**Six-axis painting robot arm: product brief**

**Who needs it and why**
- Paint shops that spray car bodies, cabs and large housings in closed booths.
- People leave the solvent booth, and the coat becomes even.

**What it must do**
- Carry 15 kg, centred 300 mm in front of the tool flange and 50 mm off its axis.
- Reach 2.8 m from the shoulder axis to the tool flange.
- Travel each way from zero: waist 160°, shoulder 140°, elbow 165°, each wrist axis 540°.
- Speed: 160°/s at waist, shoulder and elbow; 375, 430 and 545°/s at the wrist, from forearm to tool.
- Turn the gun back at least 120° from the forearm's line, to paint inside openings.
- Repeat a gun position within ±0.5 mm.
- Hold its pose when power fails.

**Where it works**
- Solvent vapour that can explode (EN 60079 series), overspray, solvent wiping.
- Several shifts a day.

**What it must fit**
- Floor: four M20 anchors on a 486 × 426 mm rectangle.
- Supply: three-phase 200 V from a cabinet outside the booth; clean air in the booth.
- Gun: an automatic air spray gun fed by three 6 mm hoses in a 20 mm bundle. No line may touch or drip on wet paint.

**Limits**
- At most 600 kg, for existing booth floors.
- Hoses are changed without opening any gearing.

**Business**
- 400 a year.
- A middle-priced machine in its trade: cost matters, but after safety and uptime.
- We are a machine builder with general machining, gear cutting, sheet metal, welding and assembly. Regular suppliers cover casting, forging, extrusion, plastics, heat treatment, coating, electronics and standard drives.

## Design

**What the shoulder has to hold**

The worst pose is the arm stretched level. Estimated masses and levers are: payload 15 kg at 3.15 m, wrist and gun 17 kg at 2.8 m, forearm beam 17 kg at 2.15 m, elbow housing with drives 55 kg at 1.5 m, and inner arm 68 kg at 0.73 m. Together they make 264 kg m, or about 2,600 N m. The elbow sees about 68 kg m, or 670 N m.

A counterweight would relieve the shoulder. On a 0.5 m lever, full balance needs 2,600 / (9.81 × 0.5) = 530 kg, and even half of that breaks the 600 kg limit. A parallel link to the elbow would move that drive down, but it limits the elbow's travel and adds open joints for overspray to settle in. I choose a plain serial arm with each main drive at its joint.

The links are 1,400 mm from shoulder to elbow and 1,348 mm from elbow to wrist.

**Keeping sparks away from solvent**

Flameproof motors would each need a heavy housing, and every connector would need the same protection. Instead, standard servos stand inside sealed castings that are flushed with clean air and then held above booth pressure. A tube takes the air to the far end of the elbow housing, and it flushes the rooms on its way back to the pedestal's vent. Pressure and flow switches sit on intrinsically safe loops. Losing pressure cuts the drives and sets the brakes.

This decides where the wrist motors go. At the wrist they would need power, encoder lines and purge air across joints that turn 540° each way. They stand in the elbow housing instead, and three tubular shafts run through the forearm. Nothing electrical lies beyond the elbow housing.

**Waist, shoulder and elbow**

The cables must cross these joints inside the purged space, so the reducers are hollow cycloidal units with their own angular contact bearings. A smooth tube lines each, 62 mm clear at waist and shoulder and 42 mm at the elbow. The motor stands to one side and drives through spur gears.

- **Shoulder and waist:** 30 N m × 36.75 × 98/28 = 3,860 N m before losses, rated 3,100. The shoulder needs 2,600. At 4,000 rpm the joint could turn 187°/s.
- **Elbow:** the motor gives 10 × 36.75 × 100/28 = 1,310 N m before losses. The reducer limits it to 980, against 670 needed. Speed could reach 183°/s.

The shoulder's peak of 7,000 N m leaves 4,400 to accelerate about 540 kg m². Leaving out the motor's own inertia, that is 8 rad/s², or 0.34 s to full speed.

**A wrist with a way through its middle**

A compact wrist with a solid pitch joint would force the hoses outside, where they swing over wet paint. I use a hollow wrist with two 70° bends, so the gun can turn back 140°. Bends of 60° would just make 120°, with nothing spare. The way is 48 mm clear, which leaves the 20 mm bundle 14 mm all round to lean and twist.

Three ring gears sit round this way. The first turns the first wrist body. The second turns a sleeve and one bevel pair, which turns the second body. The third turns an inner sleeve, a double bevel idler and the tool flange. Crossed roller bearings carry the bodies and the flange.

At the tilt axis the payload's lever is 0.365 m: 54 N m, about 62 with the gun, against 90 rated. At the roll axis it is up to 0.43 m: 63 N m, about 80 with gun and wrist, against 110. The tool axis needs 7 N m for the payload, against 40.

**Castings, beam and gears**

The pedestal doesn't move, so it is sand-cast iron. Turret, inner arm, elbow housing and wrist bodies are cast A356, heat treated to T6. In iron with the same walls, the 58 kg inner arm casting would weigh about 155 kg. That adds some 600 N m at the shoulder and takes it past 3,100. Sand casting suits 400 a year and these cored shapes. It asks for draft, mostly 1.2° or more, 11 mm walls on the largest pieces and about 3 mm of stock on most milled faces.

The forearm has one section all along, so it is a sawn 6063 extrusion with 6 mm walls, 196 mm deep, welded to milled flanges. The groove in its side lets the hose conduit in to the wrist's hollow axis. A cast forearm would need a long core. At the root, about 470 N m over a section modulus near 150 cm³ gives 3 MPa at rest. The root is a full-penetration weld, tested by ultrasound.

Spur gears are turned, hobbed and case hardened; the bevel rings' teeth are milled. The wrist teeth aren't ground afterwards, so their spur meshes have 0.15 mm of backlash to absorb distortion. Flat covers are laser-cut plate on sponge gaskets, with steel spacers that set the squeeze.

**Hard stops**

A steel dog on each main reducer meets polyurethane buffers 1° past the working travel. At the shoulder, 7,000 N m at 176.5 mm is 39.7 kN, or about 44 MPa on the buffer.

**Cables and hoses**

Torsion cable good for 180° a metre crosses the main joints. It has 1 m free at the waist, 0.84 m at the shoulder and 1 m at the elbow, so the worst twist is 167° a metre. Every trunk unplugs at both ends.

Paint and air hoses run outside in a corrugated conduit, then through the wrist to the gun's bracket, which is drilled as a manifold. They never enter a purged or greased room.

**Bought parts, assembly and service**

Motors, reducers, bearings, seals, purge fittings, conduit supports and the gun are bought.

The turret is built with both reducers, lowered onto the pedestal and bolted from below. The inner arm is hoisted onto the shoulder and bolted through its cover opening. The elbow housing with its drives and the beam follow. The wrist is built, shimmed and greased on the bench, then slid over the three pinions. The harness goes in before the covers. Large covers on turret and elbow housing give access to all six motors.

**Check against the brief**

- **Reach 2.8 m:** met, 2,854 mm with the tool in line with the forearm.
- **Payload 15 kg:** met at rest on every axis, as worked above. Heat over a full shift is to be tested.
- **Travel:** met by the joints. Hose life under the wrist's twist, and the conduits' slack at the ends of travel, are to be tested.
- **Speed:** met for each axis alone, but to be tested for lifting the stretched arm. That takes 2,600 × 2.79 = 7.3 kW from the shoulder's 4.5 kW motor, so it can only be brief. The wrist shafts are coupled, so roll and tilt turning the same way share 630°/s, and all three axes 836°/s. The controller must slow them. Toward the ends of travel, the monitor described below keeps waist, shoulder and elbow under full speed.
- **Turn back 120°:** met, 140°.
- **Repeat within ±0.5 mm:** missed when the load on the tilt gears reverses. The teeth's play is 0.15/48 + 0.15/56 = 0.0058 rad, and the spline in the gearbox adds 0.02/6.5 × 21/75 = 0.0009. Together that is about 2.7 mm at the nozzle, 400 mm from the axis. The roll gears miss the band too when their load reverses: 0.15/63 + 0.02/6.5 × 20/84 = 0.0031 rad, or about 1.5 mm at up to 490 mm. This is the price of unground teeth and a hollow wrist. A band of 1 mm at 400 mm allows 0.0025 rad in all. Finishing the wrist's spur and bevel teeth after hardening isn't enough for that. Their backlash also makes room for 0.13 mm of run-out, which alone opens the tilt axis's spur mesh by 2 × tan 20° × 0.13 = 0.095 mm, or 0.0017 rad. With the spline, that fills the band before the bevel pair and the gearbox take their share. So before release the teeth must be finished, their backlash cut, and the fits of gears, sleeves and hub made closer. How close has to be worked out, and the gearbox's own play measured on the first wrist. The model still has the unfinished teeth and the wider backlash.
- **Hold pose:** met. The brakes hold 4,500 N m at the shoulder (35 × 128.6), 1,575 at the elbow, 134 at roll and 114 at tilt.
- **Explosive atmosphere:** to be tested and certified.
- **Overspray and solvent wiping:** not shown. The outer seals are FKM, which ketones and esters attack, so the buyer must name the solvents before the seals are settled.
- **Several shifts a day:** not shown. The life of gears and bearings, and fatigue in the castings and the beam's weld, have to be worked out for an agreed duty.
- **Floor anchors, supply and gun:** met in fit. The foot has four 24 mm holes on 486 × 426 mm, the servos take three-phase 200 V, and the gun's bracket takes three 6 mm hoses. Still to be worked out are the anchors' pull in the booth's floor and the gun's air flow through the fittings' 2.4 mm bores.
- **Lines clear of wet paint:** met at the wrist. The conduit's loops at elbow and turret are to be tested.
- **Mass 600 kg:** met, 533 kg with gun.
- **Hose change without opening gearing:** met. A liner and guards part the hoses from the gears, and three screws free the end cap with the gun's bracket.
- **Cost:** not costed. The arm must be priced at 400 a year before release.

Other weak spots:
- A waist buffer absorbs only about 420 J and a shoulder buffer 1,500 J, while the stretched arm at full speed carries ½ × 540 × 2.79² = 2,100 J. An elbow buffer takes 70 J of the forearm's 350 or so. The controller must brake first. In case it fails, a safety-rated monitor in the servo amplifiers, separate from the motion program, reads the angle and speed of these three joints from safety-rated encoders. It cuts the drives and sets the brakes so early that no buffer gets more than it absorbs. With the motor's rotor, the stretched arm carries about 2,600 J and the forearm 500. In the 0.1 s allowed for the brakes to bite, a joint turns about 0.3 rad. The waist then needs (2,600 − 420 + 4,500 × 0.3) / 4,500 = 0.78 rad, or 45°. The shoulder's brake also works against the arm's weight, so it needs (2,600 − 1,500 + 4,500 × 0.3) / (4,500 − 2,600) = 1.29 rad, or 74°. The elbow needs (500 − 70 + 1,575 × 0.3) / (1,575 − 670) = 1.0 rad, or 57°. So full speed toward a buffer ends 50, 80 and 60° before it, and the allowed speed falls from there by the same sum. The brakes' bite, and their heat in such a stop, are to be tested.
- The conduit's arch at the elbow has 1.11 m, of which the stretched arm takes 1.04.
- Thick places in the inner arm may hide shrinkage, so the first casting is X-rayed.

design.py (build123d, millimetres) builds the pieces and their assembly, and ends with product, the parts list, where each made piece names the folder of its shop programs. Its other words: bodies: what moves as one, the first standing still; joins: how the copies of a body hold; joints: a tree, each at 0 in the pose drawn; couples: gears, screws, belts and cables; cables: drawn only; order: each copy with the way it comes from, and how far; show: about six seconds of the product at work; stands: false if it is held, hung or bolted down; mounted: what a wall, door or bench holds; yearly: how many are made in a year; spec: the ratings, loads, sizes and flows of such a product; drives: what moves each axis; tools: tool points with their payload; tolerances: datums, sizes and fits that matter, by piece. Part 1 of 5:

FILE: design.py
"""Six-axis painting robot: 2.8 m reach, 15 kg payload, hollow offset wrist, purged castings."""

import math
from functools import cache
from types import SimpleNamespace
from typing import NamedTuple

from build123d import *


# ---------------------------------------------------------------- Axes and links
WAIST_HEIGHT = 240  # the waist reducer's seat
SHOULDER_HEIGHT = 810
ARM_OFFSET = 245  # from axis 1 to the inner arm's two reducer seats
INNER_ARM = 1400
BEAM_OFFSET = 145  # from the elbow seat back to axis 4
OUTER_ARM = 1348  # from axis 3 to where axes 4 and 5 meet
WRIST_ANGLE = 70
WRIST_LINK = 106  # along axis 5; it sets axes 4 and 6 about 100 apart
POSE = SimpleNamespace(waist=21, shoulder=9, elbow=130.5, roll=41, tilt=-117, tool=106)
TRAVEL = SimpleNamespace(waist=160, shoulder=140, elbow=165, wrist=540)  # each way from zero

FLIP = Rot(180, 0, 0)
BASE = Rot(0, 0, -POSE.waist)
WAIST = Pos(0, 0, WAIST_HEIGHT)
SHOULDER = Pos(0, -ARM_OFFSET, SHOULDER_HEIGHT) * Rot(-90, 0, 0)
ARM = SHOULDER * Rot(0, 0, 180 + POSE.shoulder)
ARM_TOP = Pos(0, INNER_ARM, 0)
ELBOW = ARM * ARM_TOP * Rot(0, 0, 90 + POSE.elbow)
BEAM_ON_ELBOW = Location(Plane((0, 0, BEAM_OFFSET), x_dir=(0, 0, 1), z_dir=(1, 0, 0)))
BEAM = ELBOW * BEAM_ON_ELBOW
WRIST = BEAM * Pos(0, 0, OUTER_ARM)
ROLL = WRIST * Rot(0, 0, POSE.roll)
BEND = Rot(0, WRIST_ANGLE, 0)
TILT = ROLL * BEND * Rot(0, 0, POSE.tilt + 180)
KNUCKLE = TILT * Pos(0, 0, WRIST_LINK)
TOOL = KNUCKLE * BEND * Rot(0, 0, POSE.tool)

# ---------------------------------------------------------------- Shop sizes
EDGE = 0.5  # lead-in on turned edges, and the break on plates
CAST_EDGE = 1  # the break where a milled face meets a cast skin
POINT_CLEAR = 1  # a chamfer mill's point runs so far outside the edge that it breaks
CAST_ROUND = 2  # on the edges of cast pads and bosses
SLIP = 0.02  # off a spigot's radius
EASY = 0.075  # off the radius of a reducer's case, e7
NIP = 0.3  # left under a clamping ring, so that it bears on the bearing alone
SEAT = 0.005  # on the radius of a bearing journal, k5
STOCK = 3  # on cast faces that are milled
GROUND_STOCK = 0.4  # on a flat face that is ground
DRAFT = 1.2
DRILL_POINT = 118
LEAD_ANGLE = 30  # of the lead-in to a milled bore
RUN_OUT = 1.5  # between a turned thread and its shoulder
PITCH = {3: 0.5, 4: 0.7, 5: 0.8, 6: 1, 8: 1.25, 10: 1.5, 12: 1.75, 14: 2, 16: 2, 20: 1.5, 25: 1.5, 32: 1.5}  # from M20: conduit threads, EN 60423
CLEAR = {3: 3.4, 4: 4.5, 5: 5.5, 6: 6.6, 8: 9, 10: 11, 12: 13.5, 14: 15.5, 20: 24}
HEAD = {3: 5.5, 4: 7, 5: 8.5, 6: 10, 8: 13, 10: 16, 12: 18, 14: 21}  # ISO 4762
HEX_KEY = {3: 2.5, 4: 3, 5: 4, 6: 5, 8: 6, 10: 8, 12: 10, 14: 12}
GASKET, GASKET_GAP = 2, 1.3  # closed-cell sponge, free and clamped
SPACER = 12  # across the steel ring round each cover screw, which sets that gap
PRESSURE_ANGLE = 20
BACKLASH = SimpleNamespace(motor=0.1, wrist=0.15, bevel=0.15, spline=0.02)  # of a mesh; at the wrist it leaves room for the quench and for 0.13 of run-out


# ---------------------------------------------------------------- Features
class Holes(NamedTuple):
    """A pattern of holes. They go in along -z of `at`."""

    at: Location
    points: list
    d: float
    depth: float
    kind: str = "drill"  # drill, tap, ream, or bore with a flat floor
    through: bool = True
    counterbore: tuple = ()  # diameter, depth
    countersink: float = 0

    def places(self, lift=0):
        return [self.at * Pos(x, y, lift) for x, y in self.points]

    def cutter(self):
        r = self.d / 2
        core, beyond = {"drill": (r, 0), "bore": (0, 0), "ream": (r - (0.04 if self.d < 13 else 0.2), 0.6), "tap": (r - PITCH.get(self.d, 0) / 2, 3 * PITCH.get(self.d, 0))}[self.kind]
        side = [(r, EDGE)]
        if self.counterbore:
            wide, deep = self.counterbore
            side = [(wide / 2, EDGE), (wide / 2, -deep), (r, -deep)]
        if self.countersink:
            side = [(self.countersink / 2 + EDGE, EDGE), (r, r - self.countersink / 2)]
        side.append((r, -self.depth))
        if beyond and not self.through:
            side += [(core, -self.depth), (core, -self.depth - beyond)]
        tip = side[-1][1] - (0 if self.through else core / tan(DRILL_POINT / 2))
        return Solid.revolve(half_section([(0, EDGE), *side, (0, tip)], 0), 360, Axis.Z)


class Seat(NamedTuple):
    """A round face, bore or ring that is milled. Its floor lies at `at`, and it is open toward +z."""

    at: Location
    d: float
    height: float
    island: float = 0  # diameter that is left standing
    fit: float = 0  # depth of a fine bore, which gets a lead-in

    @property
    def lead(self):
        return 2.5 if self.d >= 200 else 1

    def places(self):
        return [self.at]

    def cutter(self):
        r, profile = self.d / 2, band(self.island / 2, self.d / 2, 0, self.height)
        if self.fit:
            profile[2:3] = [(r, self.fit - self.lead), (r + (self.height - self.fit + self.lead) * tan(LEAD_ANGLE), self.height)]
        return Solid.revolve(half_section(profile, 0), 360, Axis.Z)


class Keyseat(NamedTuple):
    """A round-ended slot along x, for a key to DIN 6885 A. Its floor lies at `at`."""

    at: Location
    length: float
    width: float
    height: float

    def places(self):
        return [self.at]

    def cutter(self):
        with BuildSketch() as slot:
            SlotOverall(self.length, self.width)
        return Solid.extrude(slot.face(), (0, 0, self.height))


class Groove(NamedTuple):
    """A groove for an O-ring of 2 mm cord, along the edge of a shape in the face at `at`."""

    at: Location
    shape: Sketch
    width: float = 3
    depth: float = 1.5

    def places(self):
        return [self.at]

    def cutter(self):
        outer, inner = (offset(self.shape, side * self.width / 2).wire() for side in (1, -1))
        return Solid.extrude(Face(outer, [inner]), (0, 0, -self.depth))


class RoundEdge(NamedTuple):
    """The broken outer edge of a round face at `at`, over an arc that starts at +x."""

    at: Location
    d: float
    size: float = CAST_EDGE
    arc: float = 360

    def places(self):
        return [self.at]

    def cutter(self):
        return Solid.revolve(edge_section(self.d / 2, self.size), self.arc, Axis.Z)


class StraightEdge(NamedTuple):
    """A broken edge along y of `at`, about its origin; the face lies toward -x."""

    at: Location
    length: float
    size: float = CAST_EDGE

    def places(self):
        return [self.at * Pos(0, -self.length / 2)]

    def cutter(self):
        return Solid.extrude(edge_section(0, self.size), (0, self.length, 0))


class End(NamedTuple):
    """An end of a casting that is turned to a half section. It points along +z of `at`."""

    at: Location
    section: list

    def places(self):
        return [self.at]

    def cutter(self):
        radii, heights = zip(*self.section)
        stock = half_section(band(0, max(radii), min(heights) + EDGE, max(heights) + 2 * STOCK), 0)
        return Compound([Solid.revolve(face, 360, Axis.Z) for face in (stock - half_section(self.section)).faces()])


class Thread(NamedTuple):
    """A fine thread to ISO 261, cut on the lathe from its mouth to its end. A male one runs out, a female one ends in a relief."""

    d: float
    pitch: float
    mouth: float
    end: float
    male: bool
    at: Location = Pos()

    @property
    def relief(self):
        return band(self.d / 2 - self.pitch, self.d / 2 + 0.2, self.end - RUN_OUT, self.end)

    def places(self):
        return [self.at]

    def cutter(self):
        return Solid.revolve(half_section(self.relief, 0), 360, Axis.Z)


class Neck(NamedTuple):
    """A shallow relief with round corners, in which a hob runs out."""

    r: float
    start: float
    end: float
    corner: float = 1.5

    def places(self):
        return [Pos()]

    def cutter(self):
        with BuildSketch(Plane.XZ, mode=Mode.PRIVATE) as relief:
            with Locations((self.r + self.corner, (self.start + self.end) / 2)):
                SlotOverall(self.end - self.start, 2 * self.corner, rotation=90)
        return Solid.revolve(relief.sketch.face(), 360, Axis.Z)


class Gear(NamedTuple):
    """Spur teeth between two heights; one tooth points along +x."""

    module: float
    teeth: int
    start: float
    end: float
    backlash: float = BACKLASH.motor
    shift: float = 0

    @property
    def r(self):
        return self.module * self.teeth / 2

    @property
    def tip(self):
        return self.r + (1 + self.shift) * self.module


def sin(angle):
    return math.sin(math.radians(angle))


def cos(angle):
    return math.cos(math.radians(angle))


def tan(angle):
    return math.tan(math.radians(angle))


def polar(r, angle):
    return r * cos(angle), r * sin(angle)


def circle(count, r, start=0):
    return [polar(r, start + 360 * k / count) for k in range(count)]


def both_x(*points):
    return [(side * x, y) for x, y in points for side in ((1, -1) if x else (1,))]


def both_y(*points):
    return [(x, side * y) for x, y in points for side in ((1, -1) if y else (1,))]


def up(z):
    return Pos(0, 0, z)


def down(z):
    return Pos(0, 0, z) * FLIP


def turn(angle):
    return Rot(0, 0, angle)


def radial(r, z, angle=0):
    """A place on a cylinder: z points outward, x against the axis."""
    return turn(angle) * Pos(r, 0, z) * Rot(0, 90, 0)


CENTRE = [(0, 0)]


def tapped(at, points, d, depth, through=False, countersink=0):
    return Holes(at, points, d, depth, "tap", through, countersink=countersink)


def reamed(at, points, d, depth, through=False):
    return Holes(at, points, d, depth, "ream", through)


def gauge_hole(at, d=6):
    """One of the two holes that line up, and take the mastering gauge's pins, when an axis stands at zero."""
    return reamed(at, CENTRE, d, d + 2)


def hole_and_slot(at, points, d, depth):
    """For two dowels: the hole locates the piece, the slot only sets its angle."""
    (a, b), (x, y) = points
    along = turn(math.degrees(math.atan2(y - b, x - a)))
    return [reamed(at, [(a, b)], d, depth, True), Keyseat(at * Pos(x, y, -depth - 0.5) * along, d + 2, d + 2 * SLIP, depth + 1)]


def band(inner, outer, start, end):
    return [(inner, start), (outer, start), (outer, end), (inner, end)]


def stepped(start, outside, inside=()):
    """The half section of a turned piece, from steps of (radius, height where it ends)."""
    sides = []
    for steps in (outside, inside or [(0, outside[-1][1])]):
        levels = [start, *(z for _, z in steps)]
        sides.append([point for (r, z), below in zip(steps, levels) for point in ((r, below), (r, z))])
    return [sides[1][0], *sides[0], *sides[1][:0:-1]]


def broken(profile, edge=EDGE, beyond=0, but=None):
    """A half section (r, z), counterclockwise, with its square outside corners chamfered."""
    points = []
    for a, b, c in zip(profile[-1:] + profile, profile, profile[1:] + profile[:1]):
        into, out = Vector(b) - Vector(a), Vector(c) - Vector(b)
        if edge and beyond < b[0] != but and min(into.length, out.length) >= 1.9 * edge and into.normalized().cross(out.normalized()).Z > 0.999:
            points += [tuple(Vector(b) - into.normalized() * edge)[:2], tuple(Vector(b) + out.normalized() * edge)[:2]]
        else:
            points.append(b)
    return points


def filled(profile, beyond=0, but=None):
    """The same with its inside corners filled, so that they don't crack in the quench."""
    return broken(profile[::-1], 1, beyond, but)[::-1]


def half_section(profile, edge=EDGE):
    return Face(Wire.make_polygon([(r, 0, z) for r, z in broken(profile, edge)]))


def edge_section(x, size):
    """What a chamfer mill takes off the corner at x."""
    return half_section([(x - size - EDGE, EDGE), (x + POINT_CLEAR, -size - POINT_CLEAR), (x + POINT_CLEAR, EDGE)], 0)


def machine(*features):
    """Cuts seats, keyseats and holes into the piece that is being built."""
    for feature in features:
        cutter = feature.cutter()
        add([cutter.moved(at) for at in feature.places()], mode=Mode.SUBTRACT)


def outline(corners):
    """A flat shape from corners (x, y, radius), counterclockwise."""
    with BuildSketch() as shape:
        Polygon(*[corner[:2] for corner in corners], align=None)
        for x, y, r in corners:
            if r:
                fillet(shape.vertices().sort_by_distance((x, y, 0))[0], r)
    return shape.sketch


def half_tooth(module, teeth, r, backlash, shift=0):
    """Half the angle that an involute tooth takes up at radius r, in degrees."""
    pitch = module * teeth / 2
    roll = math.acos(min(1, pitch * cos(PRESSURE_ANGLE) / r))
    at_pitch = (module * (math.pi / 2 + 2 * shift * tan(PRESSURE_ANGLE)) - backlash / 2) / (2 * pitch)
    return math.degrees(at_pitch + tan(PRESSURE_ANGLE) - math.radians(PRESSURE_ANGLE) - math.tan(roll) + roll)


def cut_teeth(gear):
    """Cuts the tooth spaces into the blank that is being built."""
    radii = [gear.r + (gear.shift + k) * gear.module for k in (-1.25, -0.85, -0.45, 0, 0.55, 1.1)]
    flank = [polar(r, half_tooth(gear.module, gear.teeth, r, gear.backlash, gear.shift)) for r in radii]
    other = [polar(r, 360 / gear.teeth - half_tooth(gear.module, gear.teeth, r, gear.backlash, gear.shift)) for r in radii]
    with BuildSketch(Plane.XY.offset(gear.start), mode=Mode.PRIVATE) as space:
        with BuildLine():
            Spline(flank)
            Line(flank[-1], other[-1])
            Spline(other)
            Line(other[0], flank[0])
        make_face()
    gap = Solid.extrude(space.sketch.face(), (0, 0, gear.end - gear.start))
    add([gap.moved(turn(360 * k / gear.teeth)) for k in range(gear.teeth)], mode=Mode.SUBTRACT)


def cut_keyways(width, reach, count, start, end):
    """Broaches evenly spaced keyways, the first along +x, through the piece that is being built."""
    with Locations((0, 0, start)), PolarLocations(0, count):
        Box(reach, width, end - start, align=(Align.MIN, Align.CENTER, Align.MIN), mode=Mode.SUBTRACT)


def in_mesh(gear, mate, mate_turn, bearing):
    """How far a gear is turned when it meshes with a mate, from which it lies at that bearing."""
    return bearing + 180 + 180 / gear.teeth - (mate_turn - bearing) * mate.teeth / gear.teeth


STAND = (Align.CENTER, Align.CENTER, Align.MIN)

# ---------------------------------------------------------------- Drive sizes
# Hollow cycloidal reducers; heights count from the carrier's face, screws are (count, radius, thread)
MAIN = SimpleNamespace(
    ratio=36.75, carrier=130, body=162.5, flange=190, under=55, seat=90, top=102, case_screws=(16, 176.5, 12), case_start=0, carrier_screws=(12, 110, 14),
    tube=35, pilot=50, tube_screws=(4, 42.5, 5), hub=62, hub_face=122, spigot=45, gear_screws=(6, 54, 6), ceiling=146, wall=160, motor_face=170, rim=41, recess=198)
SMALL = SimpleNamespace(
    ratio=36.75, carrier=82, body=100, flange=125, under=36, seat=58, top=72, case_screws=(12, 113, 8), case_start=15, carrier_screws=(9, 66, 12),
    tube=25, pilot=40, tube_screws=(4, 32.5, 5), hub=48, hub_face=82, spigot=33, gear_screws=(6, 41, 6), ceiling=102, wall=114, motor_face=128, rim=54, recess=131)
M36, M23, M17 = 40, 27, 21  # across the round connectors with these threads
# Servo motors; heights count from the flange, keys are (width, height, length)
MAIN_MOTOR = SimpleNamespace(side=155, corner=98, flange=15, stator=190, brake=235, encoder=280, cap=45, pilot=130, circle=165, screw=10, shaft=32, reach=58, key=(10, 8, 45), plug=M23)
ELBOW_MOTOR = SimpleNamespace(side=130, corner=82, flange=13, stator=125, brake=165, encoder=200, cap=40, pilot=110, circle=145, screw=8, shaft=24, reach=50, key=(8, 7, 40), plug=M23)
WRIST_MOTOR = SimpleNamespace(side=60, corner=40, flange=7, stator=100, brake=130, encoder=150, cap=19, pilot=50, circle=70, screw=4, shaft=14, reach=30, key=(5, 5, 20), plug=M17)
KEY_PROUD = {4: 1.5, 5: 2, 8: 3, 10: 3}  # above the shaft, DIN 6885
KEY_ROOM = 0.3

MAIN_GEAR = Gear(2, 98, 116, 138)
MAIN_PINION = Gear(2, 28, 114, 140)
IDLER = Gear(2, 30, 114, 138)
ELBOW_GEAR = Gear(1.5, 100, 80, 96)
ELBOW_PINION = Gear(1.5, 28, 79, 98)
WAIST_MOTOR_AT = turn(52) * Pos(MAIN_GEAR.r + MAIN_PINION.r, 0)
SHOULDER_MOTOR_BEARING, SHOULDER_MOTOR_R = 128, 132
SHOULDER_MOTOR_AT = turn(SHOULDER_MOTOR_BEARING) * Pos(SHOULDER_MOTOR_R, 0)
ELBOW_MOTOR_AT = turn(180) * Pos(ELBOW_GEAR.r + ELBOW_PINION.r, 0)
IDLER_R = MAIN_GEAR.r + IDLER.r
IDLER_BEARING = SHOULDER_MOTOR_BEARING - math.degrees(math.acos((IDLER_R**2 + SHOULDER_MOTOR_R**2 - (IDLER.r + MAIN_PINION.r) ** 2) / (2 * IDLER_R * SHOULDER_MOTOR_R)))
IDLER_XY = polar(IDLER_R, IDLER_BEARING)
TUBE_SEAL = (15, 8)  # wider than the tube, high
FLOOR = -5  # of the recess round a carrier's seat
# Hard stops: a dog, dowelled to the reducer's case and held down by two of its screws, meets a buffer on a lug that is cast to the floor and wall of the recess
# Tooth and lug are half angles, and the buffer fills the rest. The drive's peak torque presses it with about 40 MPa. Squeezed to half, at 20 J a cm3, it takes 420 J at the waist,
# 1500 J at the shoulder and 70 J at the elbow: the stretched arm with 15 kg and the motor's rotor at 64, 121 and 60 degrees a second. It is renewed after a hit
OVERTRAVEL = 1
MAIN_STOP = SimpleNamespace(size=MAIN, wide=26, ear=18, high=57, tooth=5, lug=7, top=34, dowel=(16, 30), travel=TRAVEL.waist)
SHOULDER_STOP = SimpleNamespace(**{**vars(MAIN_STOP), "lug": 9, "travel": TRAVEL.shoulder})
ELBOW_STOP = SimpleNamespace(size=SMALL, wide=24, ear=13, high=38, tooth=4.5, lug=6.5, top=21, dowel=(10, 20), travel=TRAVEL.elbow)
DOG_ROOT = 3
DOG_ON = SimpleNamespace(waist=8, shoulder=12, elbow=0)  # the first of its two screws


def case_points(size):
    return circle(*size.case_screws[:2], size.case_start)


def carrier_points(size):
    return circle(*size.carrier_screws[:2])


def dowel_point(size):
    return [polar(size.carrier_screws[1], 180 / size.carrier_screws[0])]


def motor_points(motor):
    return circle(4, motor.circle / 2, 45)


def motor_pad(motor):
    return motor.circle / 2 + motor.screw


def dog_angle(size, first):
    return size.case_start + 360 / size.case_screws[0] * (first + 0.5)


WAIST_LUG = turn(dog_angle(MAIN, DOG_ON.waist) + 180)
SHOULDER_LUG = turn(dog_angle(MAIN, DOG_ON.shoulder))
ELBOW_LUG = ARM_TOP * turn(dog_angle(SMALL, DOG_ON.elbow) + 270)


def stop_lug(stop):
    inner, outer = stop.size.body + 3, stop.size.recess + 2
    with BuildPart() as lug:
        with BuildSketch(Plane.XY.offset(FLOOR)):
            Polygon(*[(x, side * x * tan(stop.lug)) for side, x in ((-1, inner), (-1, outer), (1, outer), (1, inner))], align=None)
        extrude(amount=stop.top - FLOOR, taper=DRAFT)
    return lug.part


def carrier_side(at, size, wall, bored=True):
    """Pilot and holes in the link that a reducer's carrier is bolted to."""
    return [
        Seat(at * up(-wall - STOCK - 1), 2 * size.pilot, wall + STOCK + 2, fit=(wall + STOCK + 1) * bored),
        Holes(at, carrier_points(size), CLEAR[size.carrier_screws[2]], wall + 2),
        reamed(at, dowel_point(size), 10, 13),
    ]


def gear_room(size):
    """The cast hollow behind a reducer, with the way for the cable tube."""
    return stepped(size.seat - STOCK - 1, [(size.body - STOCK, size.ceiling - STOCK), (size.tube - 2, size.motor_face + 5)])


def case_side(at, size, plugs):
    """Seats and holes in the link that carries a reducer's case."""
    thread = size.case_screws[2]
    return [
        Seat(at * down(size.ceiling - STOCK), 2 * size.body, size.ceiling - size.seat, 2 * size.body - 40, fit=size.ceiling - size.seat - STOCK),
        Seat(at * down(size.ceiling), 2 * size.body - 1, STOCK + 1),
        Seat(at * down(size.motor_face + 4), 2 * size.tube + 4, size.motor_face + 5 - size.ceiling),
        Seat(at * down(size.ceiling + TUBE_SEAL[1]), 2 * size.tube + TUBE_SEAL[0], TUBE_SEAL[1] + 1, fit=TUBE_SEAL[1]),
        tapped(at * down(size.seat), case_points(size), thread, 2 * thread + 4),
        tapped(at * down(size.ceiling), plugs, 10, size.wall - size.ceiling + STOCK + 1, True),
    ]


def motor_side(at, size, motor, motor_at, pinion):
    """Where a motor stands straight on that link."""
    face = at * motor_at * up(size.motor_face)
    return [
        Seat(face, 2 * motor_pad(motor) + 3, STOCK + 1),
        Seat(face * up(-5), motor.pilot, 6, fit=5),
        Seat(at * motor_at * up(pinion.start - 3), 2 * pinion.tip + 5, size.motor_face - pinion.start),
        tapped(face, motor_points(motor), motor.screw, 2 * motor.screw - 2),
    ]


# A cable star stands over the mouth of each cable tube and grips the lines that twist in it; bores are (x, y, diameter)
HARNESS = SimpleNamespace(z=-98, apart=9, power=17, signal=10, air=10, earth=4, beside=15, main=22, motor=14, feed=12, bend=80)
STAR = SimpleNamespace(screws=both_x((52, 0)), foot=7, under=17, top=35)
WAIST_STAR = {name: (*polar(17, angle), d) for name, angle, d in (
    ("air", 263, HARNESS.air), ("arm", 335, HARNESS.power), ("shoulder", 47, HARNESS.motor), ("feed", 119, HARNESS.feed), ("waist", 191, HARNESS.motor))}
ARM_STAR = dict(power=(-HARNESS.apart, 0, HARNESS.power), signal=(HARNESS.apart, 0, HARNESS.signal), left=(0, HARNESS.beside, HARNESS.air), right=(0, -HARNESS.beside, HARNESS.air))
WAIST_STAR_AT, SHOULDER_STAR_AT, ELBOW_STAR_AT = WAIST * up(MAIN.wall) * turn(142), SHOULDER * up(MAIN.wall) * turn(255), up(SMALL.wall) * turn(90)


def star_screws(at, size):
    """They are tapped from the gear room."""
    return tapped(at * down(size.ceiling - size.wall), STAR.screws, 5, size.wall - size.ceiling + 1, True)


# ---------------------------------------------------------------- Pedestal
FOOT = SimpleNamespace(x=276, y=242, corner=25, thick=24, relief=12, pad_x=150, pad_y=112, edge=1.5)
ANCHORS = both_x(*both_y((243, 213)))
PEDESTAL_BOTTOM = (272, 132, 172, 238)  # half length and its flat, the flat of the half width, half width
PEDESTAL_TOP = (230, 146, 166, 217)
PEDESTAL = SimpleNamespace(high=250, wall=11, deck=24, rim=213, opening=170)
SEAL_STEP = (208, 5)  # radius, height
VENT = SimpleNamespace(face=234, wide=136, top=190, z=128, thread=25)
ENTRY = SimpleNamespace(face=280, wide=290, high=116, z=92, window=(246, 72), plate=8)
ENTRY_BOSS = SimpleNamespace(wide=ENTRY.wide + 18, corner=16, bottom=FOOT.relief + 1, top=ENTRY.z + ENTRY.high / 2 + 3)
NOTCH = SimpleNamespace(wide=84, z=186)
FEED_WEB = SimpleNamespace(points=both_x(*both_y(polar(207, 38))), r=26)  # they join the bottom plate's seat to the feet, which feed it as it freezes
VENT_AT = radial(VENT.face, VENT.z, -90) * Rot(0, -DRAFT, 0)
ENTRY_AT = Location(Plane((-ENTRY.face, 0, ENTRY.z), x_dir=(0, -1, 0), z_dir=(-1, 0, 0)))
TEST_PORT_AT = radial(PEDESTAL.rim + 1.7, 205)
ENTRY_SCREWS = tapped(ENTRY_AT, both_x(*both_y((134, 47), (45, 47))), 6, 13)
BOTTOM_SCREWS = tapped(down(FOOT.relief), circle(8, 184, 22.5), 6, 20, True)
PEDESTAL_EARTH = tapped(WAIST * turn(165) * Pos(120, 0) * down(-PEDESTAL.deck) * turn(180), CENTRE, 6, 13)
CARRIER_PORT = [polar(72, 105)]  # the waist reducer drains through its carrier, and by a tube to the far wall
DRAIN_Z, FAR_SLOPE = 70, (PEDESTAL_BOTTOM[3] - PEDESTAL_TOP[3]) / (PEDESTAL.high - FOOT.thick)
DRAIN_AT = radial(PEDESTAL_BOTTOM[3] - (DRAIN_Z - FOOT.thick) * FAR_SLOPE, DRAIN_Z, 90) * Rot(0, -math.degrees(math.atan(FAR_SLOPE)), 0)
# The base's three sockets stand on a bracket behind the entry plate, inside the purged room
PANEL = SimpleNamespace(behind=110, thick=6, left=12, right=130, top=38, floor=FOOT.thick + 3 - ENTRY.z, foot=60, screws=[(35, 48), (100, 48)], nose=12)
PANEL_AT = ENTRY_AT * up(-PANEL.behind)
PANEL_THREADS = tapped(Pos(0, PANEL.floor) * Rot(90, 0, 0), PANEL.screws, 6, PANEL.thick, True)
PANEL_SCREWS = Holes(PANEL_AT * PANEL_THREADS.at * up(FOOT.thick + 2 - FOOT.relief), PANEL.screws, CLEAR[6], FOOT.thick + 3 - FOOT.relief, counterbore=(12, 1))
PEDESTAL_CUTS = [
    Seat(WAIST, 2 * MAIN.carrier + 20, STOCK + 1),
    Seat(WAIST * up(MAIN.rim), 2 * PEDESTAL.rim + 8, STOCK + 1, 2 * MAIN.recess - 6),
    Seat(WAIST * up(MAIN.rim - SEAL_STEP[1]), 2 * SEAL_STEP[0] + 38, SEAL_STEP[1] + 1, 2 * SEAL_STEP[0]),
    Seat(WAIST * down(-PEDESTAL.deck), 2 * MAIN.carrier + 8, STOCK + 1, 180),
    *carrier_side(WAIST, MAIN, PEDESTAL.deck),
    Holes(WAIST, CARRIER_PORT, 24, PEDESTAL.deck + STOCK + 1),
    PEDESTAL_EARTH,
    Holes(down(0), ANCHORS, CLEAR[20], FOOT.thick),
    Seat(down(FOOT.relief), 404, STOCK + 1, 2 * PEDESTAL.opening - 10),
    BOTTOM_SCREWS, PANEL_SCREWS,
    Keyseat(Pos(FOOT.x + 9.5, 0) * down(FOOT.thick + 0.5) * turn(90), 110, 20, 16),  # takes off the gate
    RoundEdge(WAIST * up(MAIN.rim - SEAL_STEP[1]), 2 * PEDESTAL.rim),
    *[StraightEdge(Pos(-ENTRY.face, 0) * at * turn(180), ENTRY_BOSS.wide + 2) for at in (up(ENTRY_BOSS.top), down(ENTRY_BOSS.bottom))],
]
PEDESTAL_PORTS = [ENTRY_SCREWS, tapped(VENT_AT, CENTRE, VENT.thread, 24, True), *[tapped(at, CENTRE, 10, 16, True) for at in (TEST_PORT_AT, DRAIN_AT)], gauge_hole(radial(PEDESTAL.rim, 264, 270))]


def octagon(sizes, inset=0):
    x, flat_y, flat_x, y = sizes
    quarter = [(x - inset, flat_y - 0.4 * inset), (flat_x - 0.4 * inset, y - inset)]
    half = quarter + [(-a, b) for a, b in quarter[::-1]]
    return outline([(side * a, side * b, 14) for side in (1, -1) for a, b in half])


@cache
def pedestal_skin():
    with BuildPart() as skin:
        with BuildSketch(Plane.XY.offset(FOOT.relief + 1)) as plate:
            RectangleRounded(2 * FOOT.x, 2 * FOOT.y, FOOT.corner)
        extrude(amount=FOOT.thick - FOOT.relief - 1, taper=2)
        fillet(skin.edges().group_by(Axis.Z)[-1], FOOT.edge)
        with BuildSketch(Plane.XY.offset(FOOT.relief + 1)):  # four feet
            add(plate.sketch_local)
            Rectangle(2 * FOOT.pad_x, 3 * FOOT.y, mode=Mode.SUBTRACT)
            Rectangle(3 * FOOT.x, 2 * FOOT.pad_y, mode=Mode.SUBTRACT)
            Circle(PEDESTAL.rim, mode=Mode.SUBTRACT)
        extrude(amount=-FOOT.relief - 1 - STOCK, taper=2)
        with Locations(down(FOOT.relief + 1)):  # seat of the bottom plate
            Cone(200, 198, STOCK + 1, align=STAND)
            with Locations(*FEED_WEB.points):
                Cone(FEED_WEB.r, FEED_WEB.r - 2, STOCK + 1, align=STAND)
        loft([up(FOOT.thick) * octagon(PEDESTAL_BOTTOM), up(PEDESTAL.high) * octagon(PEDESTAL_TOP)], ruled=True)
        fillet(skin.edges().group_by(Axis.Z)[-1], 6)
        with BuildSketch(Plane.XY.offset(FOOT.thick)):  # boss of the relief vent
            with Locations((0, 20 - VENT.face - (VENT.z - FOOT.thick) * tan(DRAFT))):
                RectangleRounded(VENT.wide + 6, 40, 8)
        boss = extrude(amount=VENT.top - FOOT.thick, taper=DRAFT, mode=Mode.PRIVATE)
        add(boss.fillet(CAST_ROUND, boss.edges().group_by(Axis.Z)[-1]))
        with BuildSketch(Plane.XY.offset(VENT.top)):  # rib above it
            with Locations((0, -VENT.face + 21)):
                RectangleRounded(26, 30, 9)
        extrude(amount=PEDESTAL.high - VENT.top - 3, taper=6)
        with BuildSketch(Plane.XY.offset(ENTRY_BOSS.bottom)):  # boss of the cable entry
            with Locations((-ENTRY.face + 34, 0)):
                RectangleRounded(80, ENTRY_BOSS.wide, ENTRY_BOSS.corner)
        extrude(amount=ENTRY_BOSS.top - ENTRY_BOSS.bottom, taper=DRAFT)
        with BuildSketch(Plane.XY.offset(PEDESTAL.high + 1)):  # notch round the test port
            with Locations((PEDESTAL.rim + 30, 0)):
                Rectangle(80, NOTCH.wide + 6)
        extrude(amount=NOTCH.z - PEDESTAL.high - 1, taper=2, mode=Mode.SUBTRACT)
        fillet([edge for edge in skin.edges(Select.NEW) if edge.center().X > PEDESTAL.rim - 5], CAST_ROUND)
        top, floor = WAIST_HEIGHT + MAIN.rim + STOCK, WAIST_HEIGHT + FLOOR
        revolve(half_section([(0, NOTCH.z - 5), (PEDESTAL.rim + 2, NOTCH.z - 5), (PEDESTAL.rim - 0.5, top), (0, top)], 0))
        revolve(half_section([(0, WAIST_HEIGHT + STOCK), (MAIN.carrier + 3, WAIST_HEIGHT + STOCK), (MAIN.carrier + 9, floor), (MAIN.recess - 4, floor),
                              (MAIN.recess - 1, floor + 3), (MAIN.recess + 1, top), (0, top)], 0), mode=Mode.SUBTRACT)
        add(WAIST * WAIST_LUG * stop_lug(MAIN_STOP))
    return skin.part


@cache
def pedestal_room():
    ceiling = WAIST_HEIGHT - PEDESTAL.deck + 1
    with BuildPart() as room:
        loft([up(FOOT.thick) * octagon(PEDESTAL_BOTTOM, PEDESTAL.wall), up(PEDESTAL.high) * octagon(PEDESTAL_TOP, PEDESTAL.wall)], ruled=True)
        split(bisect_by=Plane.XY.offset(ceiling), keep=Keep.BOTTOM)
        split(bisect_by=Plane.XY.offset(FOOT.thick + 3), keep=Keep.TOP)
        fillet(room.edges().group_by(Axis.Z)[0] + room.edges().group_by(Axis.Z)[-1], 6)
        with Locations((PEDESTAL.rim + 26, 0, NOTCH.z - PEDESTAL.wall)):  # wall behind the notch
            Box(80, NOTCH.wide + 30, 60, align=STAND, mode=Mode.SUBTRACT)
        with BuildSketch(Plane(ENTRY_AT).offset(2)):  # window of the entry boss
            RectangleRounded(*ENTRY.window, 12)
        extrude(amount=-64)
        with Locations(down(ceiling)):  # pad under the carrier's screws
            Cone(MAIN.carrier, MAIN.carrier - 4, STOCK + 1, align=STAND, mode=Mode.SUBTRACT)
        revolve(half_section(stepped(FOOT.relief - STOCK - 1, [(PEDESTAL.opening, 40), (MAIN.pilot - STOCK, WAIST_HEIGHT + STOCK + 1)]), 0))
    return room.part


def make_pedestal():
    with BuildPart() as pedestal:
        add(pedestal_skin())
        add(pedestal_room(), mode=Mode.SUBTRACT)
        split(bisect_by=Plane.XY, keep=Keep.TOP)
        split(bisect_by=Plane(ENTRY_AT), keep=Keep.BOTTOM)
        machine(*PEDESTAL_CUTS, *PEDESTAL_PORTS)
    return pedestal.part


# ---------------------------------------------------------------- Turret
TURRET = SimpleNamespace(half=220, near=-187, far=252, bottom=362, corner=60, edge=18, arch=221, neck=215, neck_top=432, wall=11, pad=6, blend=16)
NECK_FACE = WAIST_HEIGHT + MAIN.seat
SKIRT = 45  # from a main carrier's face to the rim that hides the case
TURRET_SLANT = 62
TURRET_LID_AT = Pos(0, TURRET.far - 2, 455) * Rot(-TURRET_SLANT, 0, 0) * turn(180)  # the slanted face; y runs up it
TURRET_LID = SimpleNamespace(half=217, bottom=10, arch=426, corner=100, side=255)
LID = SimpleNamespace(flange=8, land=21, screws=10, wall=6)
EYES = tapped(up(1002), both_x((150, -70)), 16, 30)
EYE_BOSS = SimpleNamespace(r=20, long=65, draft=2.5, free=34)  # its sides stand free of the arch for 34
# Under each eye a half cone runs from the shoulder's ring to the cover's land; boss and land are fed through it as they freeze
FEED_PAD = SimpleNamespace(points=both_x(polar(TURRET.arch - TURRET.wall, -52)), root=32, tip=18, long=70)
SIDE_PADS = [((-88, 722), (62, 722)), ((-88, 398), (160, 398))]  # from, to (y, z)
FEED_RIB = SimpleNamespace(centre=(70, SIDE_PADS[0][0][1]), long=80, wide=36, high=9)  # inside, from each upper pad to the cover's land
PAD_LOBES = {1: [((-88, 722), (-80, 706), 34), ((-70, 399), (-70, 428), 34)], -1: [((-48, 711), (-48, 682), 54), ((-70, 399), (-70, 428), 34)]}  # front and rear: from, to, width
# A plate on the upper rear pad carries the ends of the two conduits
REAR_PLATE = SimpleNamespace(y=10, long=220, wide=66, drop=36, apart=110)
REAR_PLATE_AT = Location(Plane((-TURRET.half - TURRET.pad, REAR_PLATE.y, SIDE_PADS[0][0][1] - REAR_PLATE.drop), x_dir=(0, 1, 0), z_dir=(-1, 0, 0)))
CLAMP_SCREWS = both_x((34, 0))
SIDE_PAD_HOLES = [tapped(radial(TURRET.half + TURRET.pad, 0, 90 - 90 * side), [(-z, side * y) for pad in SIDE_PADS for y, z in pad], 6, 10, countersink=7) for side in (1, -1)]
RATING_PLATE = (110, 130, 2)
RATING_SCREWS = tapped(Location(Plane((-TURRET.half, -20, 560), x_dir=(0, 1, 0), z_dir=(-1, 0, 0))), both_x(*both_y((47, 57))), 4, 5.5)
# The harness's two potted break-outs: sockets are (x, y, plug), moulded outlets (x, y, cable)
TURRET_BOX = SimpleNamespace(
    long=120, wide=64, screws=both_x((67, 0)), sockets=dict(power=(-44, -16, M23), signal=(-45, 14, M17), arm=(12, -14, M23), feed=(-12, 14, M17)),
    outlets=dict(waist_encoder=(48, 10, 5), shoulder_encoder=(29, 25, 5), earth=(-16, -24, 4)))
ELBOW_BOX = SimpleNamespace(
    long=110, wide=44, screws=both_x((62, 0)), sockets=dict(power=(38, 1, M23), signal=(-4, 4, M17)),
    outlets=dict(elbow=(15, -12, 11), roll=(-18, -14, 8), tilt=(-22, 0, 8), tool=(0, -14, 8), elbow_encoder=(-37, -7, 5), tool_encoder=(20, 13, 5), roll_encoder=(-31, -15, 5), tilt_encoder=(-47, -8, 5)))
TURRET_JUNCTION_AT = Pos(-70, 178, WAIST_HEIGHT + MAIN.wall)
FILL_PORT = tapped(SHOULDER * radial(TURRET.arch, 133, 315), CENTRE, 10, 12)  # into the shoulder's gear room
FILL_WAY = Holes(FILL_PORT.at, CENTRE, 8.5, TURRET.arch - MAIN.body + 1)
WAIST_PLUGS, SHOULDER_PLUGS = [polar(140, 165), polar(140, 5)], [polar(140, 55), polar(140, 270)]
LID_RUN = TURRET_LID.half - LID.screws
TURRET_LID_SCREWS = tapped(TURRET_LID_AT, [
    *both_x((50, TURRET_LID.bottom + LID.screws), (162, 32), (LID_RUN, 130), (LID_RUN, 230), (LID_RUN, 330)),
    *[(LID_RUN * cos(angle), TURRET_LID.arch + LID_RUN * sin(angle)) for angle in range(0, 181, 30)]], 6, 13)
# No spindle reaches the floor from above, so the waist motor has a seat of its own. Its bore, land and screw holes are cut from below, in one set-up with the reducer's pilot
MOTOR_SEAT = SimpleNamespace(floor=16, thick=15, spigot=68, spigot_high=6, bore=62, pad=110, land=117, ring=103, screws=both_y(polar(44, 72), polar(44, 125)))
MOTOR_SEAT_AT = WAIST * WAIST_MOTOR_AT * up(MAIN.ceiling + MOTOR_SEAT.floor)
MOTOR_SEAT_LAND = Seat(MOTOR_SEAT_AT, MOTOR_SEAT.land, STOCK + 1)
# The core leaves flats in the drafted floor for the oil plugs, the cable star, the junction box and the motor's seat, and that seat's rough bore
TURRET_FLATS = [*[Seat(WAIST * Pos(x, y, MAIN.wall), 24, 6) for x, y in WAIST_PLUGS], Seat(WAIST * WAIST_MOTOR_AT * up(MAIN.wall), 2 * MAIN_MOTOR.corner + 6, 6),
                Keyseat(WAIST_STAR_AT, 130, 24, 6), Keyseat(TURRET_JUNCTION_AT, TURRET_BOX.long + 46, TURRET_BOX.wide + 6, 6)]
MOTOR_SEAT_CORE = Seat(MOTOR_SEAT_AT * down(STOCK + 1), MOTOR_SEAT.spigot - 2 * STOCK, MOTOR_SEAT.floor + 3 * STOCK)
SHOULDER_MOTOR_CUTS = motor_side(SHOULDER, MAIN, MAIN_MOTOR, SHOULDER_MOTOR_AT, MAIN_PINION)
TURRET_CUTS = [
    Seat(WAIST * down(MAIN.seat), 2 * TURRET.neck + 6, STOCK + 1, 2 * MAIN.body - 12),
    *case_side(WAIST, MAIN, [(x, -y) for x, y in WAIST_PLUGS]),
    Seat(MOTOR_SEAT_AT * down(STOCK + 1), MOTOR_SEAT.spigot, MOTOR_SEAT.floor + STOCK + 2, fit=MOTOR_SEAT.floor + STOCK + 1),
    tapped(MOTOR_SEAT_AT * down(-MOTOR_SEAT.floor), MOTOR_SEAT.screws, 8, MOTOR_SEAT.floor + STOCK, True),
    star_screws(WAIST_STAR_AT, MAIN), star_screws(SHOULDER_STAR_AT, MAIN),
    NECK_SCREWS := tapped(down(NECK_FACE), circle(8, 201, 11.25), 6, 14),
    Seat(SHOULDER * down(SKIRT), 2 * TURRET.neck + 6, STOCK + 1, 2 * MAIN.flange - 6),
    Seat(SHOULDER * down(MAIN.seat - STOCK), 2 * MAIN.flange + 5, MAIN.seat - SKIRT, 2 * MAIN.flange - 34),
    Seat(SHOULDER * down(MAIN.seat), 2 * MAIN.flange + 4, STOCK + 1, 2 * MAIN.body - 12),
    *case_side(SHOULDER, MAIN, [(x, -y) for x, y in SHOULDER_PLUGS]),
    Seat(SHOULDER * Pos(*IDLER_XY) * down(MAIN.ceiling + 5), 15, 6, fit=5),
    tapped(SHOULDER * Pos(*IDLER_XY) * down(MAIN.ceiling + 5), CENTRE, 8, 15, True),
    TURRET_LID_SCREWS,
    *[RoundEdge(at, 2 * TURRET.neck) for at in (down(NECK_FACE), SHOULDER * down(SKIRT))],
    *[StraightEdge(TURRET_LID_AT * Pos(0, TURRET_LID.side) * turn(angle) * Pos(TURRET.half, 0), 2 * TURRET_LID.side) for angle in (0, 180)],
]
TURRET_HOLES = [tapped(TURRET_JUNCTION_AT, TURRET_BOX.screws, 5, 10), *SIDE_PAD_HOLES, RATING_SCREWS, FILL_WAY, FILL_PORT,
                gauge_hole(radial(TURRET.neck, NECK_FACE + 15, 270)), gauge_hole(SHOULDER * radial(TURRET.neck, SKIRT + 7, 270))]
CREST = SHOULDER_HEIGHT + TURRET.arch
TURRET_BACK = TURRET.far - 3.5  # a milled strip that it lies on in the fixture
# The turret stands on three cast lugs while its neck is milled; these seats are what is left of them
LUG_SEATS = [Keyseat(Pos(0, -122, CREST - 1) * turn(90), 124, 36, STOCK + 1), *[Keyseat(at * Pos(-math.copysign(14, at.position.X), 0), 76, 46, CREST + STOCK - at.position.Z) for at in EYES.places()]]
LUG_CUTS = [LUG_SEATS[0]._replace(length=180, width=44), *LUG_SEATS[1:]]  # the one on the crest runs out all round
EYE_SEATS = [at * turn(0 if at.position.X > 0 else 180) for at in EYES.places()]  # x points outward
EYE_EDGES = [*[RoundEdge(at * turn(-90), 2 * EYE_BOSS.r, arc=180) for at in EYE_SEATS],
             *[StraightEdge(at * turn(side * (90 - EYE_BOSS.draft)) * Pos(EYE_BOSS.r, side * EYE_BOSS.free / 2), EYE_BOSS.free + 2) for at in EYE_SEATS for side in (1, -1)]]


def turret_lid_outline(inset=0):
    half, bottom = TURRET_LID.half - inset, TURRET_LID.bottom + inset
    with BuildSketch() as shape:
        with BuildLine():
            FilletPolyline((-half, TURRET_LID.arch), (-half, bottom), (half, bottom), (half, TURRET_LID.arch), radius=TURRET_LID.corner - inset)
            CenterArc((0, TURRET_LID.arch), half, 0, 180)
        make_face()
    return shape.sketch


def turret_body(inset, bottom):
    """The arched box, drafted both ways from x = 0."""
    with BuildPart() as body:
        with BuildSketch(Plane.YZ):
            with Locations((TURRET.near + inset, bottom)):
                Rectangle(TURRET.far - TURRET.near - 2 * inset, SHOULDER_HEIGHT, align=Align.MIN)
        extrude(amount=TURRET.half - inset, taper=DRAFT)
        fillet(body.faces().sort_by(Axis.X)[-1].edges().filter_by(Axis.Z), TURRET.corner - inset)
        fillet([edge for edge in body.faces().sort_by(Axis.Z)[0].edges() if edge.center().X > 1], TURRET.edge - inset)
        with BuildSketch(Plane.XZ):
            with Locations((0, SHOULDER_HEIGHT)):
                Rectangle(3 * TURRET.half, SHOULDER_HEIGHT, align=(Align.CENTER, Align.MIN))
                Circle(TURRET.arch - inset, mode=Mode.SUBTRACT)
        extrude(amount=2 * TURRET.far, both=True, mode=Mode.SUBTRACT)
        mirror(about=Plane.YZ)
    return body.part


@cache
def turret_skin():
    """The outside, before the slanted face is taken off."""
    with BuildPart() as skin:
        add(turret_body(0, TURRET.bottom))
        revolve(Plane.XZ * outline([(0, NECK_FACE - STOCK, 0), (TURRET.neck, NECK_FACE - STOCK, 0), (TURRET.neck, TURRET.neck_top - 2, TURRET.blend), (0, TURRET.neck_top + 35, 0)]))
        with Locations(SHOULDER * up(SKIRT - STOCK)):
            Cylinder(TURRET.neck, MAIN.wall - SKIRT, align=STAND)
        with BuildSketch(Plane.XZ.offset(TURRET.neck - 20)):  # mastering pad
            Polygon((-20, 360), (0, 359), (62, 360.5), (62, 414.5), (0, 416), (-20, 415), align=None)
        extrude(amount=25)
        fillet(skin.faces().sort_by(Axis.Y)[0].edges(), CAST_ROUND)
        for side in (1, -1):
            for start, end, wide in [(*pad, 34) for pad in SIDE_PADS] + PAD_LOBES[side]:
                with BuildSketch(Plane.YZ.offset(side * (TURRET.half - 1))):
                    SlotCenterPoint((Vector(start) + Vector(end)) / 2, end, wide)
                extrude(amount=side * (TURRET.pad + 1), taper=15)
        r, root = EYE_BOSS.r, EYE_BOSS.r + EYE_BOSS.long * tan(EYE_BOSS.draft)
        for at in EYE_SEATS:  # bosses of the lifting eyes
            with BuildSketch(Plane(at * up(STOCK))):
                with BuildLine():
                    Polyline((0, -r), (-EYE_BOSS.long, -root), (-EYE_BOSS.long, root), (0, r))
                    ThreePointArc((0, r), (r, 0), (0, -r))
                make_face()
            extrude(amount=80, dir=(0, 0, -1))
    return skin.part


@cache
def turret_room():
    with BuildPart() as room:
        add(turret_body(TURRET.wall, WAIST_HEIGHT + MAIN.wall))
        split(bisect_by=Plane(TURRET_LID_AT).offset(-20), keep=Keep.BOTTOM)
        with Locations(SHOULDER * up(MAIN.wall - 1)), Locations(*FEED_PAD.points):
            Cone(FEED_PAD.root, FEED_PAD.tip, FEED_PAD.long, align=STAND, mode=Mode.SUBTRACT)
        for side in (1, -1):
            with BuildSketch(Plane.YZ.offset(side * (TURRET.half - TURRET.wall))), Locations(FEED_RIB.centre):
                SlotOverall(FEED_RIB.long, FEED_RIB.wide)
            extrude(amount=-side * FEED_RIB.high, taper=15, mode=Mode.SUBTRACT)
        extrude(TURRET_LID_AT * up(STOCK + 1) * turret_lid_outline(LID.land + 1), -26)
        with Locations(SHOULDER):  # the shoulder's gear case
            Cylinder(TURRET.neck - 2, MAIN.wall, align=STAND, mode=Mode.SUBTRACT)
        add([flat.cutter().moved(flat.at) for flat in TURRET_FLATS])
        with Locations(MOTOR_SEAT_AT * down(STOCK)):
            Cylinder(MOTOR_SEAT.pad / 2, MOTOR_SEAT.floor, align=STAND, mode=Mode.SUBTRACT)
        add(MOTOR_SEAT_CORE.cutter().moved(MOTOR_SEAT_CORE.at))
        with Locations(SHOULDER * SHOULDER_MOTOR_AT * up(MAIN.ceiling)):
            Cylinder(motor_pad(MAIN_MOTOR), MAIN.motor_face + STOCK - MAIN.ceiling, align=STAND, mode=Mode.SUBTRACT)
        for joint in (WAIST, SHOULDER):
            add(Solid.revolve(half_section(gear_room(MAIN), 0), 360, Axis.Z).moved(joint))
        with Locations(SHOULDER * up(SKIRT - STOCK - 1)):
            Cylinder(MAIN.flange - 1, MAIN.seat - SKIRT + 1, align=STAND)
    return room.part


def make_turret():
    with BuildPart() as turret:
        add(turret_skin())
        split(bisect_by=Plane(TURRET_LID_AT), keep=Keep.BOTTOM)
        split(bisect_by=Plane.XZ.offset(-TURRET_BACK), keep=Keep.TOP)
        add(turret_room(), mode=Mode.SUBTRACT)
        machine(*TURRET_CUTS, MOTOR_SEAT_LAND, *SHOULDER_MOTOR_CUTS, *LUG_CUTS, *EYE_EDGES, EYES, *TURRET_HOLES)
    return turret.part


TURRET_COVER_CROWN = [(0, 106), (110, 106 + 110 * tan(90 - TURRET_SLANT)), (632, 4)]  # along and above the slanted face: a straight, then an arc

TURRET_COVER_HOLES = Holes(TURRET_LID_AT * FLIP, [(x, -y) for x, y in TURRET_LID_SCREWS.points], CLEAR[6], LID.flange + 1)


def turret_dome(inset):
    """The bulge over the two motors."""
    foot, knee, brow = TURRET_COVER_CROWN
    with BuildPart() as dome:
        extrude(up(-40) * turret_lid_outline(LID.land + inset - 2), 300, taper=3)
        with BuildSketch(Plane.YZ):
            with BuildLine():
                slope = Line(foot, knee)
                TangentArc(knee, brow, tangent=slope % 1)
                Polyline(brow, (brow[0], -60), (0, -60), foot)
            make_face()
            if inset:
                offset(amount=-inset)
        extrude(amount=TURRET.half, both=True, mode=Mode.INTERSECT)
        roof = [face for face in dome.faces() if abs(face.center().X) < 1 and face.normal_at().Z > 0.3]
        fillet([edge for face in roof for edge in face.edges() if not all(edge in other.edges() for other in roof)], 30 - inset)
        split(bisect_by=Plane.XY.offset(-STOCK), keep=Keep.TOP)
    return dome.part


@cache
def turret_cover_skin():
    with BuildPart() as skin:
        extrude(up(-STOCK) * turret_lid_outline(), LID.flange + STOCK, taper=3)
        add(turret_dome(0))
    return skin.part


def make_turret_cover():
    with BuildPart() as cover:
        add(TURRET_LID_AT * turret_cover_skin())
        add(TURRET_LID_AT * turret_dome(LID.wall), mode=Mode.SUBTRACT)
        split(bisect_by=Plane(TURRET_LID_AT), keep=Keep.TOP)
        machine(TURRET_COVER_HOLES)
    return cover.part


NECK_RING = SimpleNamespace(bore=MAIN.flange + 2, high=MAIN.seat - SKIRT, groove=(4, 6))
NECK_RING_CASTING = [(NECK_RING.bore - STOCK, -STOCK), (TURRET.neck + STOCK, -STOCK), (TURRET.neck + 4, NECK_RING.high / 2), (TURRET.neck + STOCK, NECK_RING.high + STOCK),
                     (NECK_RING.bore - STOCK, NECK_RING.high + STOCK), (NECK_RING.bore - 4, NECK_RING.high / 2)]
NECK_RING_CUTS = [
    Seat(up(NECK_RING.high), 2 * TURRET.neck + 12, STOCK + 1, 2 * NECK_RING.bore - 14),
    Seat(up(NECK_RING.high - NECK_RING.groove[1]), 2 * TURRET.neck + 32, NECK_RING.groove[1] + 1, 2 * (TURRET.neck - NECK_RING.groove[0])),
    Seat(down(0), 2 * TURRET.neck + 12, STOCK + 1, 2 * NECK_RING.bore - 14),
    Seat(down(NECK_RING.high - NECK_RING.groove[1] + 0.3), 2 * TURRET.neck + 38, NECK_RING.high - 4, 2 * TURRET.neck),
    Seat(down(NECK_RING.high + 0.3), 2 * NECK_RING.bore, NECK_RING.high + 1, 2 * NECK_RING.bore - 38),
    Holes(down(0), NECK_SCREWS.points, CLEAR[6], NECK_RING.high + 0.1, counterbore=(11, 7)),
    *[RoundEdge(at, 2 * TURRET.neck, EDGE) for at in (down(0), up(NECK_RING.high - NECK_RING.groove[1]))],
]


def make_neck_ring():
    with BuildPart() as ring:
        revolve(half_section(NECK_RING_CASTING, 0))
        machine(*NECK_RING_CUTS)
    return ring.part


# ---------------------------------------------------------------- Inner arm: y runs up the arm, z toward the turret
ARM_SHAPE = SimpleNamespace(root=221, low=165, top=136, blend=260, outer=-135, inner=-5, parting=-70, edge=30, wall=11, deck=24, elbow_rim=147)
COVER_FACE, SIDE_COVER_FACE, COVER = -141, 0, 4
COVER_LAND = 21
SIDE_COVER = SimpleNamespace(start=340, end=1090, half=78, strap=96, strap_long=56, boss=8)
ARM_CLAMPS = (408, 1040)
ARM_CLAMP_PAD = (232, 80)
SHOULDER_COVER_SCREWS = tapped(down(COVER_FACE), both_x((64, -211), (163, -130), (205, -10), (169, 116), (64, 195)), 6, 13)
ELBOW_COVER_SCREWS = tapped(ARM_TOP * down(COVER_FACE), both_x((0, -110), (101, -44), (110, 75), (62, 186)), 6, 13)
SIDE_COVER_SCREWS = tapped(up(SIDE_COVER_FACE), both_x((80, 368), (66, 540), (66, 715), (66, 890), (80, 1062)), 6, 13)
ARM_PLATE_HOLES = both_x((90, 0))
ARM_PLATE_SCREWS = [tapped(Pos(0, y) * down(COVER_FACE), ARM_PLATE_HOLES, 6, 11) for y in ARM_CLAMPS]
ARM_EARTH = tapped(Pos(0, -150) * down(1 - ARM_SHAPE.deck), CENTRE, 5, 12)
CLEAT_SCREWS = tapped(Pos(0, 600, ARM_SHAPE.outer + ARM_SHAPE.wall + 6), both_x((26, 0)), 5, 10)  # on a boss behind the side cover
ARM_JOINTS = ((Pos(), MAIN, ARM_SHAPE.root - 2.5, SEAL_STEP[0]), (ARM_TOP, SMALL, ARM_SHAPE.elbow_rim, 140))  # place, reducer, barrel, seal step
ZERO_SCREW = tapped(ARM_TOP * radial(ARM_SHAPE.elbow_rim - 1, 34, 178), CENTRE, 5, 9)
ZERO_PIN = reamed(ZERO_SCREW.at, [(0, 7.5)], 3, 5.5)
ARM_CUTS = [
    *[cut for at, size, _, _ in ARM_JOINTS for cut in (
        Seat(at, 2 * size.carrier + 10, STOCK + 1, 2 * size.pilot - 12), Seat(at * down(-ARM_SHAPE.deck), 2 * size.carrier, STOCK + 1, 2 * size.pilot - 12), *carrier_side(at, size, ARM_SHAPE.deck, bored=False))],
    SHOULDER_COVER_SCREWS, ELBOW_COVER_SCREWS, *ARM_PLATE_SCREWS,
]
ARM_HOLES = [SIDE_COVER_SCREWS, CLEAT_SCREWS, ARM_EARTH, ZERO_SCREW, ZERO_PIN, gauge_hole(radial(ARM_SHAPE.root - 3.5, 28, 90))]


def arm_outline(inset=0):
    lean = math.degrees(math.asin((ARM_SHAPE.low - ARM_SHAPE.top) / INNER_ARM))
    low, top = polar(ARM_SHAPE.low - inset, lean), Vector(polar(ARM_SHAPE.top - inset, lean)) + (0, INNER_ARM)
    with BuildSketch() as shape:
        with BuildLine():
            Polyline((-top.X, top.Y), (-low[0], low[1]), low, top)
            CenterArc((0, INNER_ARM), ARM_SHAPE.top - inset, lean, 180 - 2 * lean)
        make_face()
        with Locations(turn(90)):
            Circle(ARM_SHAPE.root - inset)
        fillet(shape.vertices().filter_by_position(Axis.Y, 50, 250), ARM_SHAPE.blend + inset)
    return shape.sketch


def shoulder_cover_outline(inset=0):
    """Seen from outside, the arm running toward -y."""
    with BuildSketch() as shape:
        with Locations(turn(-90)):
            Circle(215)
        add(outline([(-142, -222, 26), (142, -222, 26), (196, -40, 0), (-196, -40, 0)]))
        fillet(shape.vertices().filter_by_position(Axis.Y, -170, -100), 150)
        if inset:
            offset(amount=-inset)
    return shape.sketch


def elbow_cover_outline(inset=0):
    half, end = 121 - inset, 197 - inset
    with BuildSketch() as shape:
        with BuildLine():
            FilletPolyline((half, 0), (half, end), (-half, end), (-half, 0), radius=38 - inset)
            CenterArc((0, 0), half, 180, 180)
        make_face()
    return shape.sketch


def side_cover_outline(inset=0):
    c = SIDE_COVER
    right = [(c.strap - inset, c.start + inset), (c.strap - inset, c.start + c.strap_long - inset), (c.half - inset, c.start + c.strap_long - inset),
             (c.half - inset, c.end - c.strap_long + inset), (c.strap - inset, c.end - c.strap_long + inset), (c.strap - inset, c.end - inset)]
    return outline([(x, y, 8) for x, y in right] + [(-x, y, 8) for x, y in right[::-1]])


def side_window():
    with BuildSketch() as shape:
        with Locations((0, (SIDE_COVER.start + SIDE_COVER.end) / 2)):
            RectangleRounded(2 * SIDE_COVER.half - 50, SIDE_COVER.end - SIDE_COVER.start - 90, 30)
    return shape.sketch


ARM_COVERS = ((SHOULDER_COVER_SCREWS.at, shoulder_cover_outline), (ELBOW_COVER_SCREWS.at, elbow_cover_outline))


def arm_body(inset):
    with BuildPart() as body:
        extrude(up(ARM_SHAPE.parting) * arm_outline(inset), ARM_SHAPE.inner - ARM_SHAPE.parting - inset, taper=1.5)
        fillet(body.edges().group_by(Axis.Z)[-1], ARM_SHAPE.edge - inset)
        mirror(about=Plane.XY.offset(ARM_SHAPE.parting))
    return body.part


@cache
def arm_skin(stock=STOCK):
    with BuildPart() as skin:
        add(arm_body(0))
        for at, shape in ARM_COVERS:
            extrude(at * up(-32) * shape(-2), 32 + stock, taper=2)
        extrude(up(ARM_SHAPE.inner - 1) * side_cover_outline(-3), SIDE_COVER_FACE - ARM_SHAPE.inner + 1 + stock, taper=15)
        for screws in ARM_PLATE_SCREWS:
            with BuildSketch(Plane(screws.at).offset(-10)):
                RectangleRounded(ARM_CLAMP_PAD[0] + 2, ARM_CLAMP_PAD[1] + 2, 7)
            extrude(amount=10 + stock, taper=12)
        for at, size, barrel, step in ARM_JOINTS:  # the barrels that hide the reducers
            ledge = size.rim - SEAL_STEP[1]
            root = [(0, ARM_SHAPE.parting - 12), (barrel - 22, ARM_SHAPE.parting - 12), (barrel - 20, ARM_SHAPE.parting - 3), (barrel + 1, ARM_SHAPE.parting)]
            add(Solid.revolve(half_section([*root, (barrel - 1.5, ledge), (step + 0.1, ledge), (step - 0.1, size.rim), (0, size.rim)], 0), 360, Axis.Z).moved(at * turn(90)))
            recess = [(0, stock), (size.carrier + 5 - (stock - FLOOR) / 2, stock), (size.carrier + 5, FLOOR), (size.recess - 3, FLOOR), (size.recess - 1, FLOOR + 2), (size.recess + 1, size.rim), (0, size.rim)]
            add(Solid.revolve(half_section(recess, 0), 360, Axis.Z).moved(at), mode=Mode.SUBTRACT)
        add([SHOULDER_LUG * stop_lug(SHOULDER_STOP), ELBOW_LUG * stop_lug(ELBOW_STOP)])
    return skin.part


@cache
def arm_room(stock=STOCK):
    with BuildPart() as room:
        add(arm_body(ARM_SHAPE.wall))
        for at, shape in ARM_COVERS:  # a ledge for the screws, and the opening
            extrude(at * shape(2), -21, mode=Mode.SUBTRACT)
            extrude(at * up(stock + 1) * shape(COVER_LAND), -30)
        with Locations(*[at * FLIP for at in SIDE_COVER_SCREWS.places()]):  # the side cover's land stays thin, with a boss behind each screw
            Cone(SIDE_COVER.boss + 1, SIDE_COVER.boss, COVER_LAND, align=STAND, mode=Mode.SUBTRACT)
        extrude(up(SIDE_COVER_FACE + stock + 1) * side_window(), -30)
        extrude(CLEAT_SCREWS.at * oblong(72, 20, 9), -ARM_SHAPE.wall, mode=Mode.SUBTRACT)
        for at, size, barrel, step in ARM_JOINTS:  # decks for the carriers
            with Locations(at * FLIP):
                Cylinder(barrel, ARM_SHAPE.deck - 1, align=STAND, mode=Mode.SUBTRACT)
                Cylinder(size.carrier - 3, ARM_SHAPE.deck + stock, align=STAND, mode=Mode.SUBTRACT)
            with Locations(at * down(stock + 1)):
                Cylinder(size.pilot - stock, 2 * ARM_SHAPE.deck, align=STAND)
    return room.part


def make_inner_arm():
    with BuildPart() as arm:
        add(arm_skin())
        add(arm_room(), mode=Mode.SUBTRACT)
        split(bisect_by=Plane.XY.offset(COVER_FACE), keep=Keep.TOP)
        extrude(up(SIDE_COVER_FACE) * side_cover_outline(-6), 5, mode=Mode.SUBTRACT)
        machine(*ARM_CUTS, *ARM_HOLES)
    return arm.part


# ---------------------------------------------------------------- Elbow housing: x runs toward the wrist, z away from the inner arm
HOUSING = SimpleNamespace(centre=-58, half=167, kink=150, front=260, front_half=117, face=SMALL.seat + 3, wall=8, top=290, front_wall=25)
HOUSING_SLANT = 15
HOUSING_LID_AT = up(207) * Rot(0, -HOUSING_SLANT, 0)
HOUSING_LID = SimpleNamespace(centre=-64, half=163, kink=155, front=266, front_half=112, crown=346)
HOUSING_PADS = (-22, 128)  # for process equipment, on both sides
HOUSING_PAD = (32, 7)
HOUSING_PAD_HOLES = [tapped(radial(HOUSING.half + HOUSING_PAD[1], HOUSING.face + 5, 90 * side) * Rot(0, -DRAFT, 0), [(-rise, -side * x) for x in HOUSING_PADS for rise in (20, 100)], 6, 8, countersink=7) for side in (1, -1)]
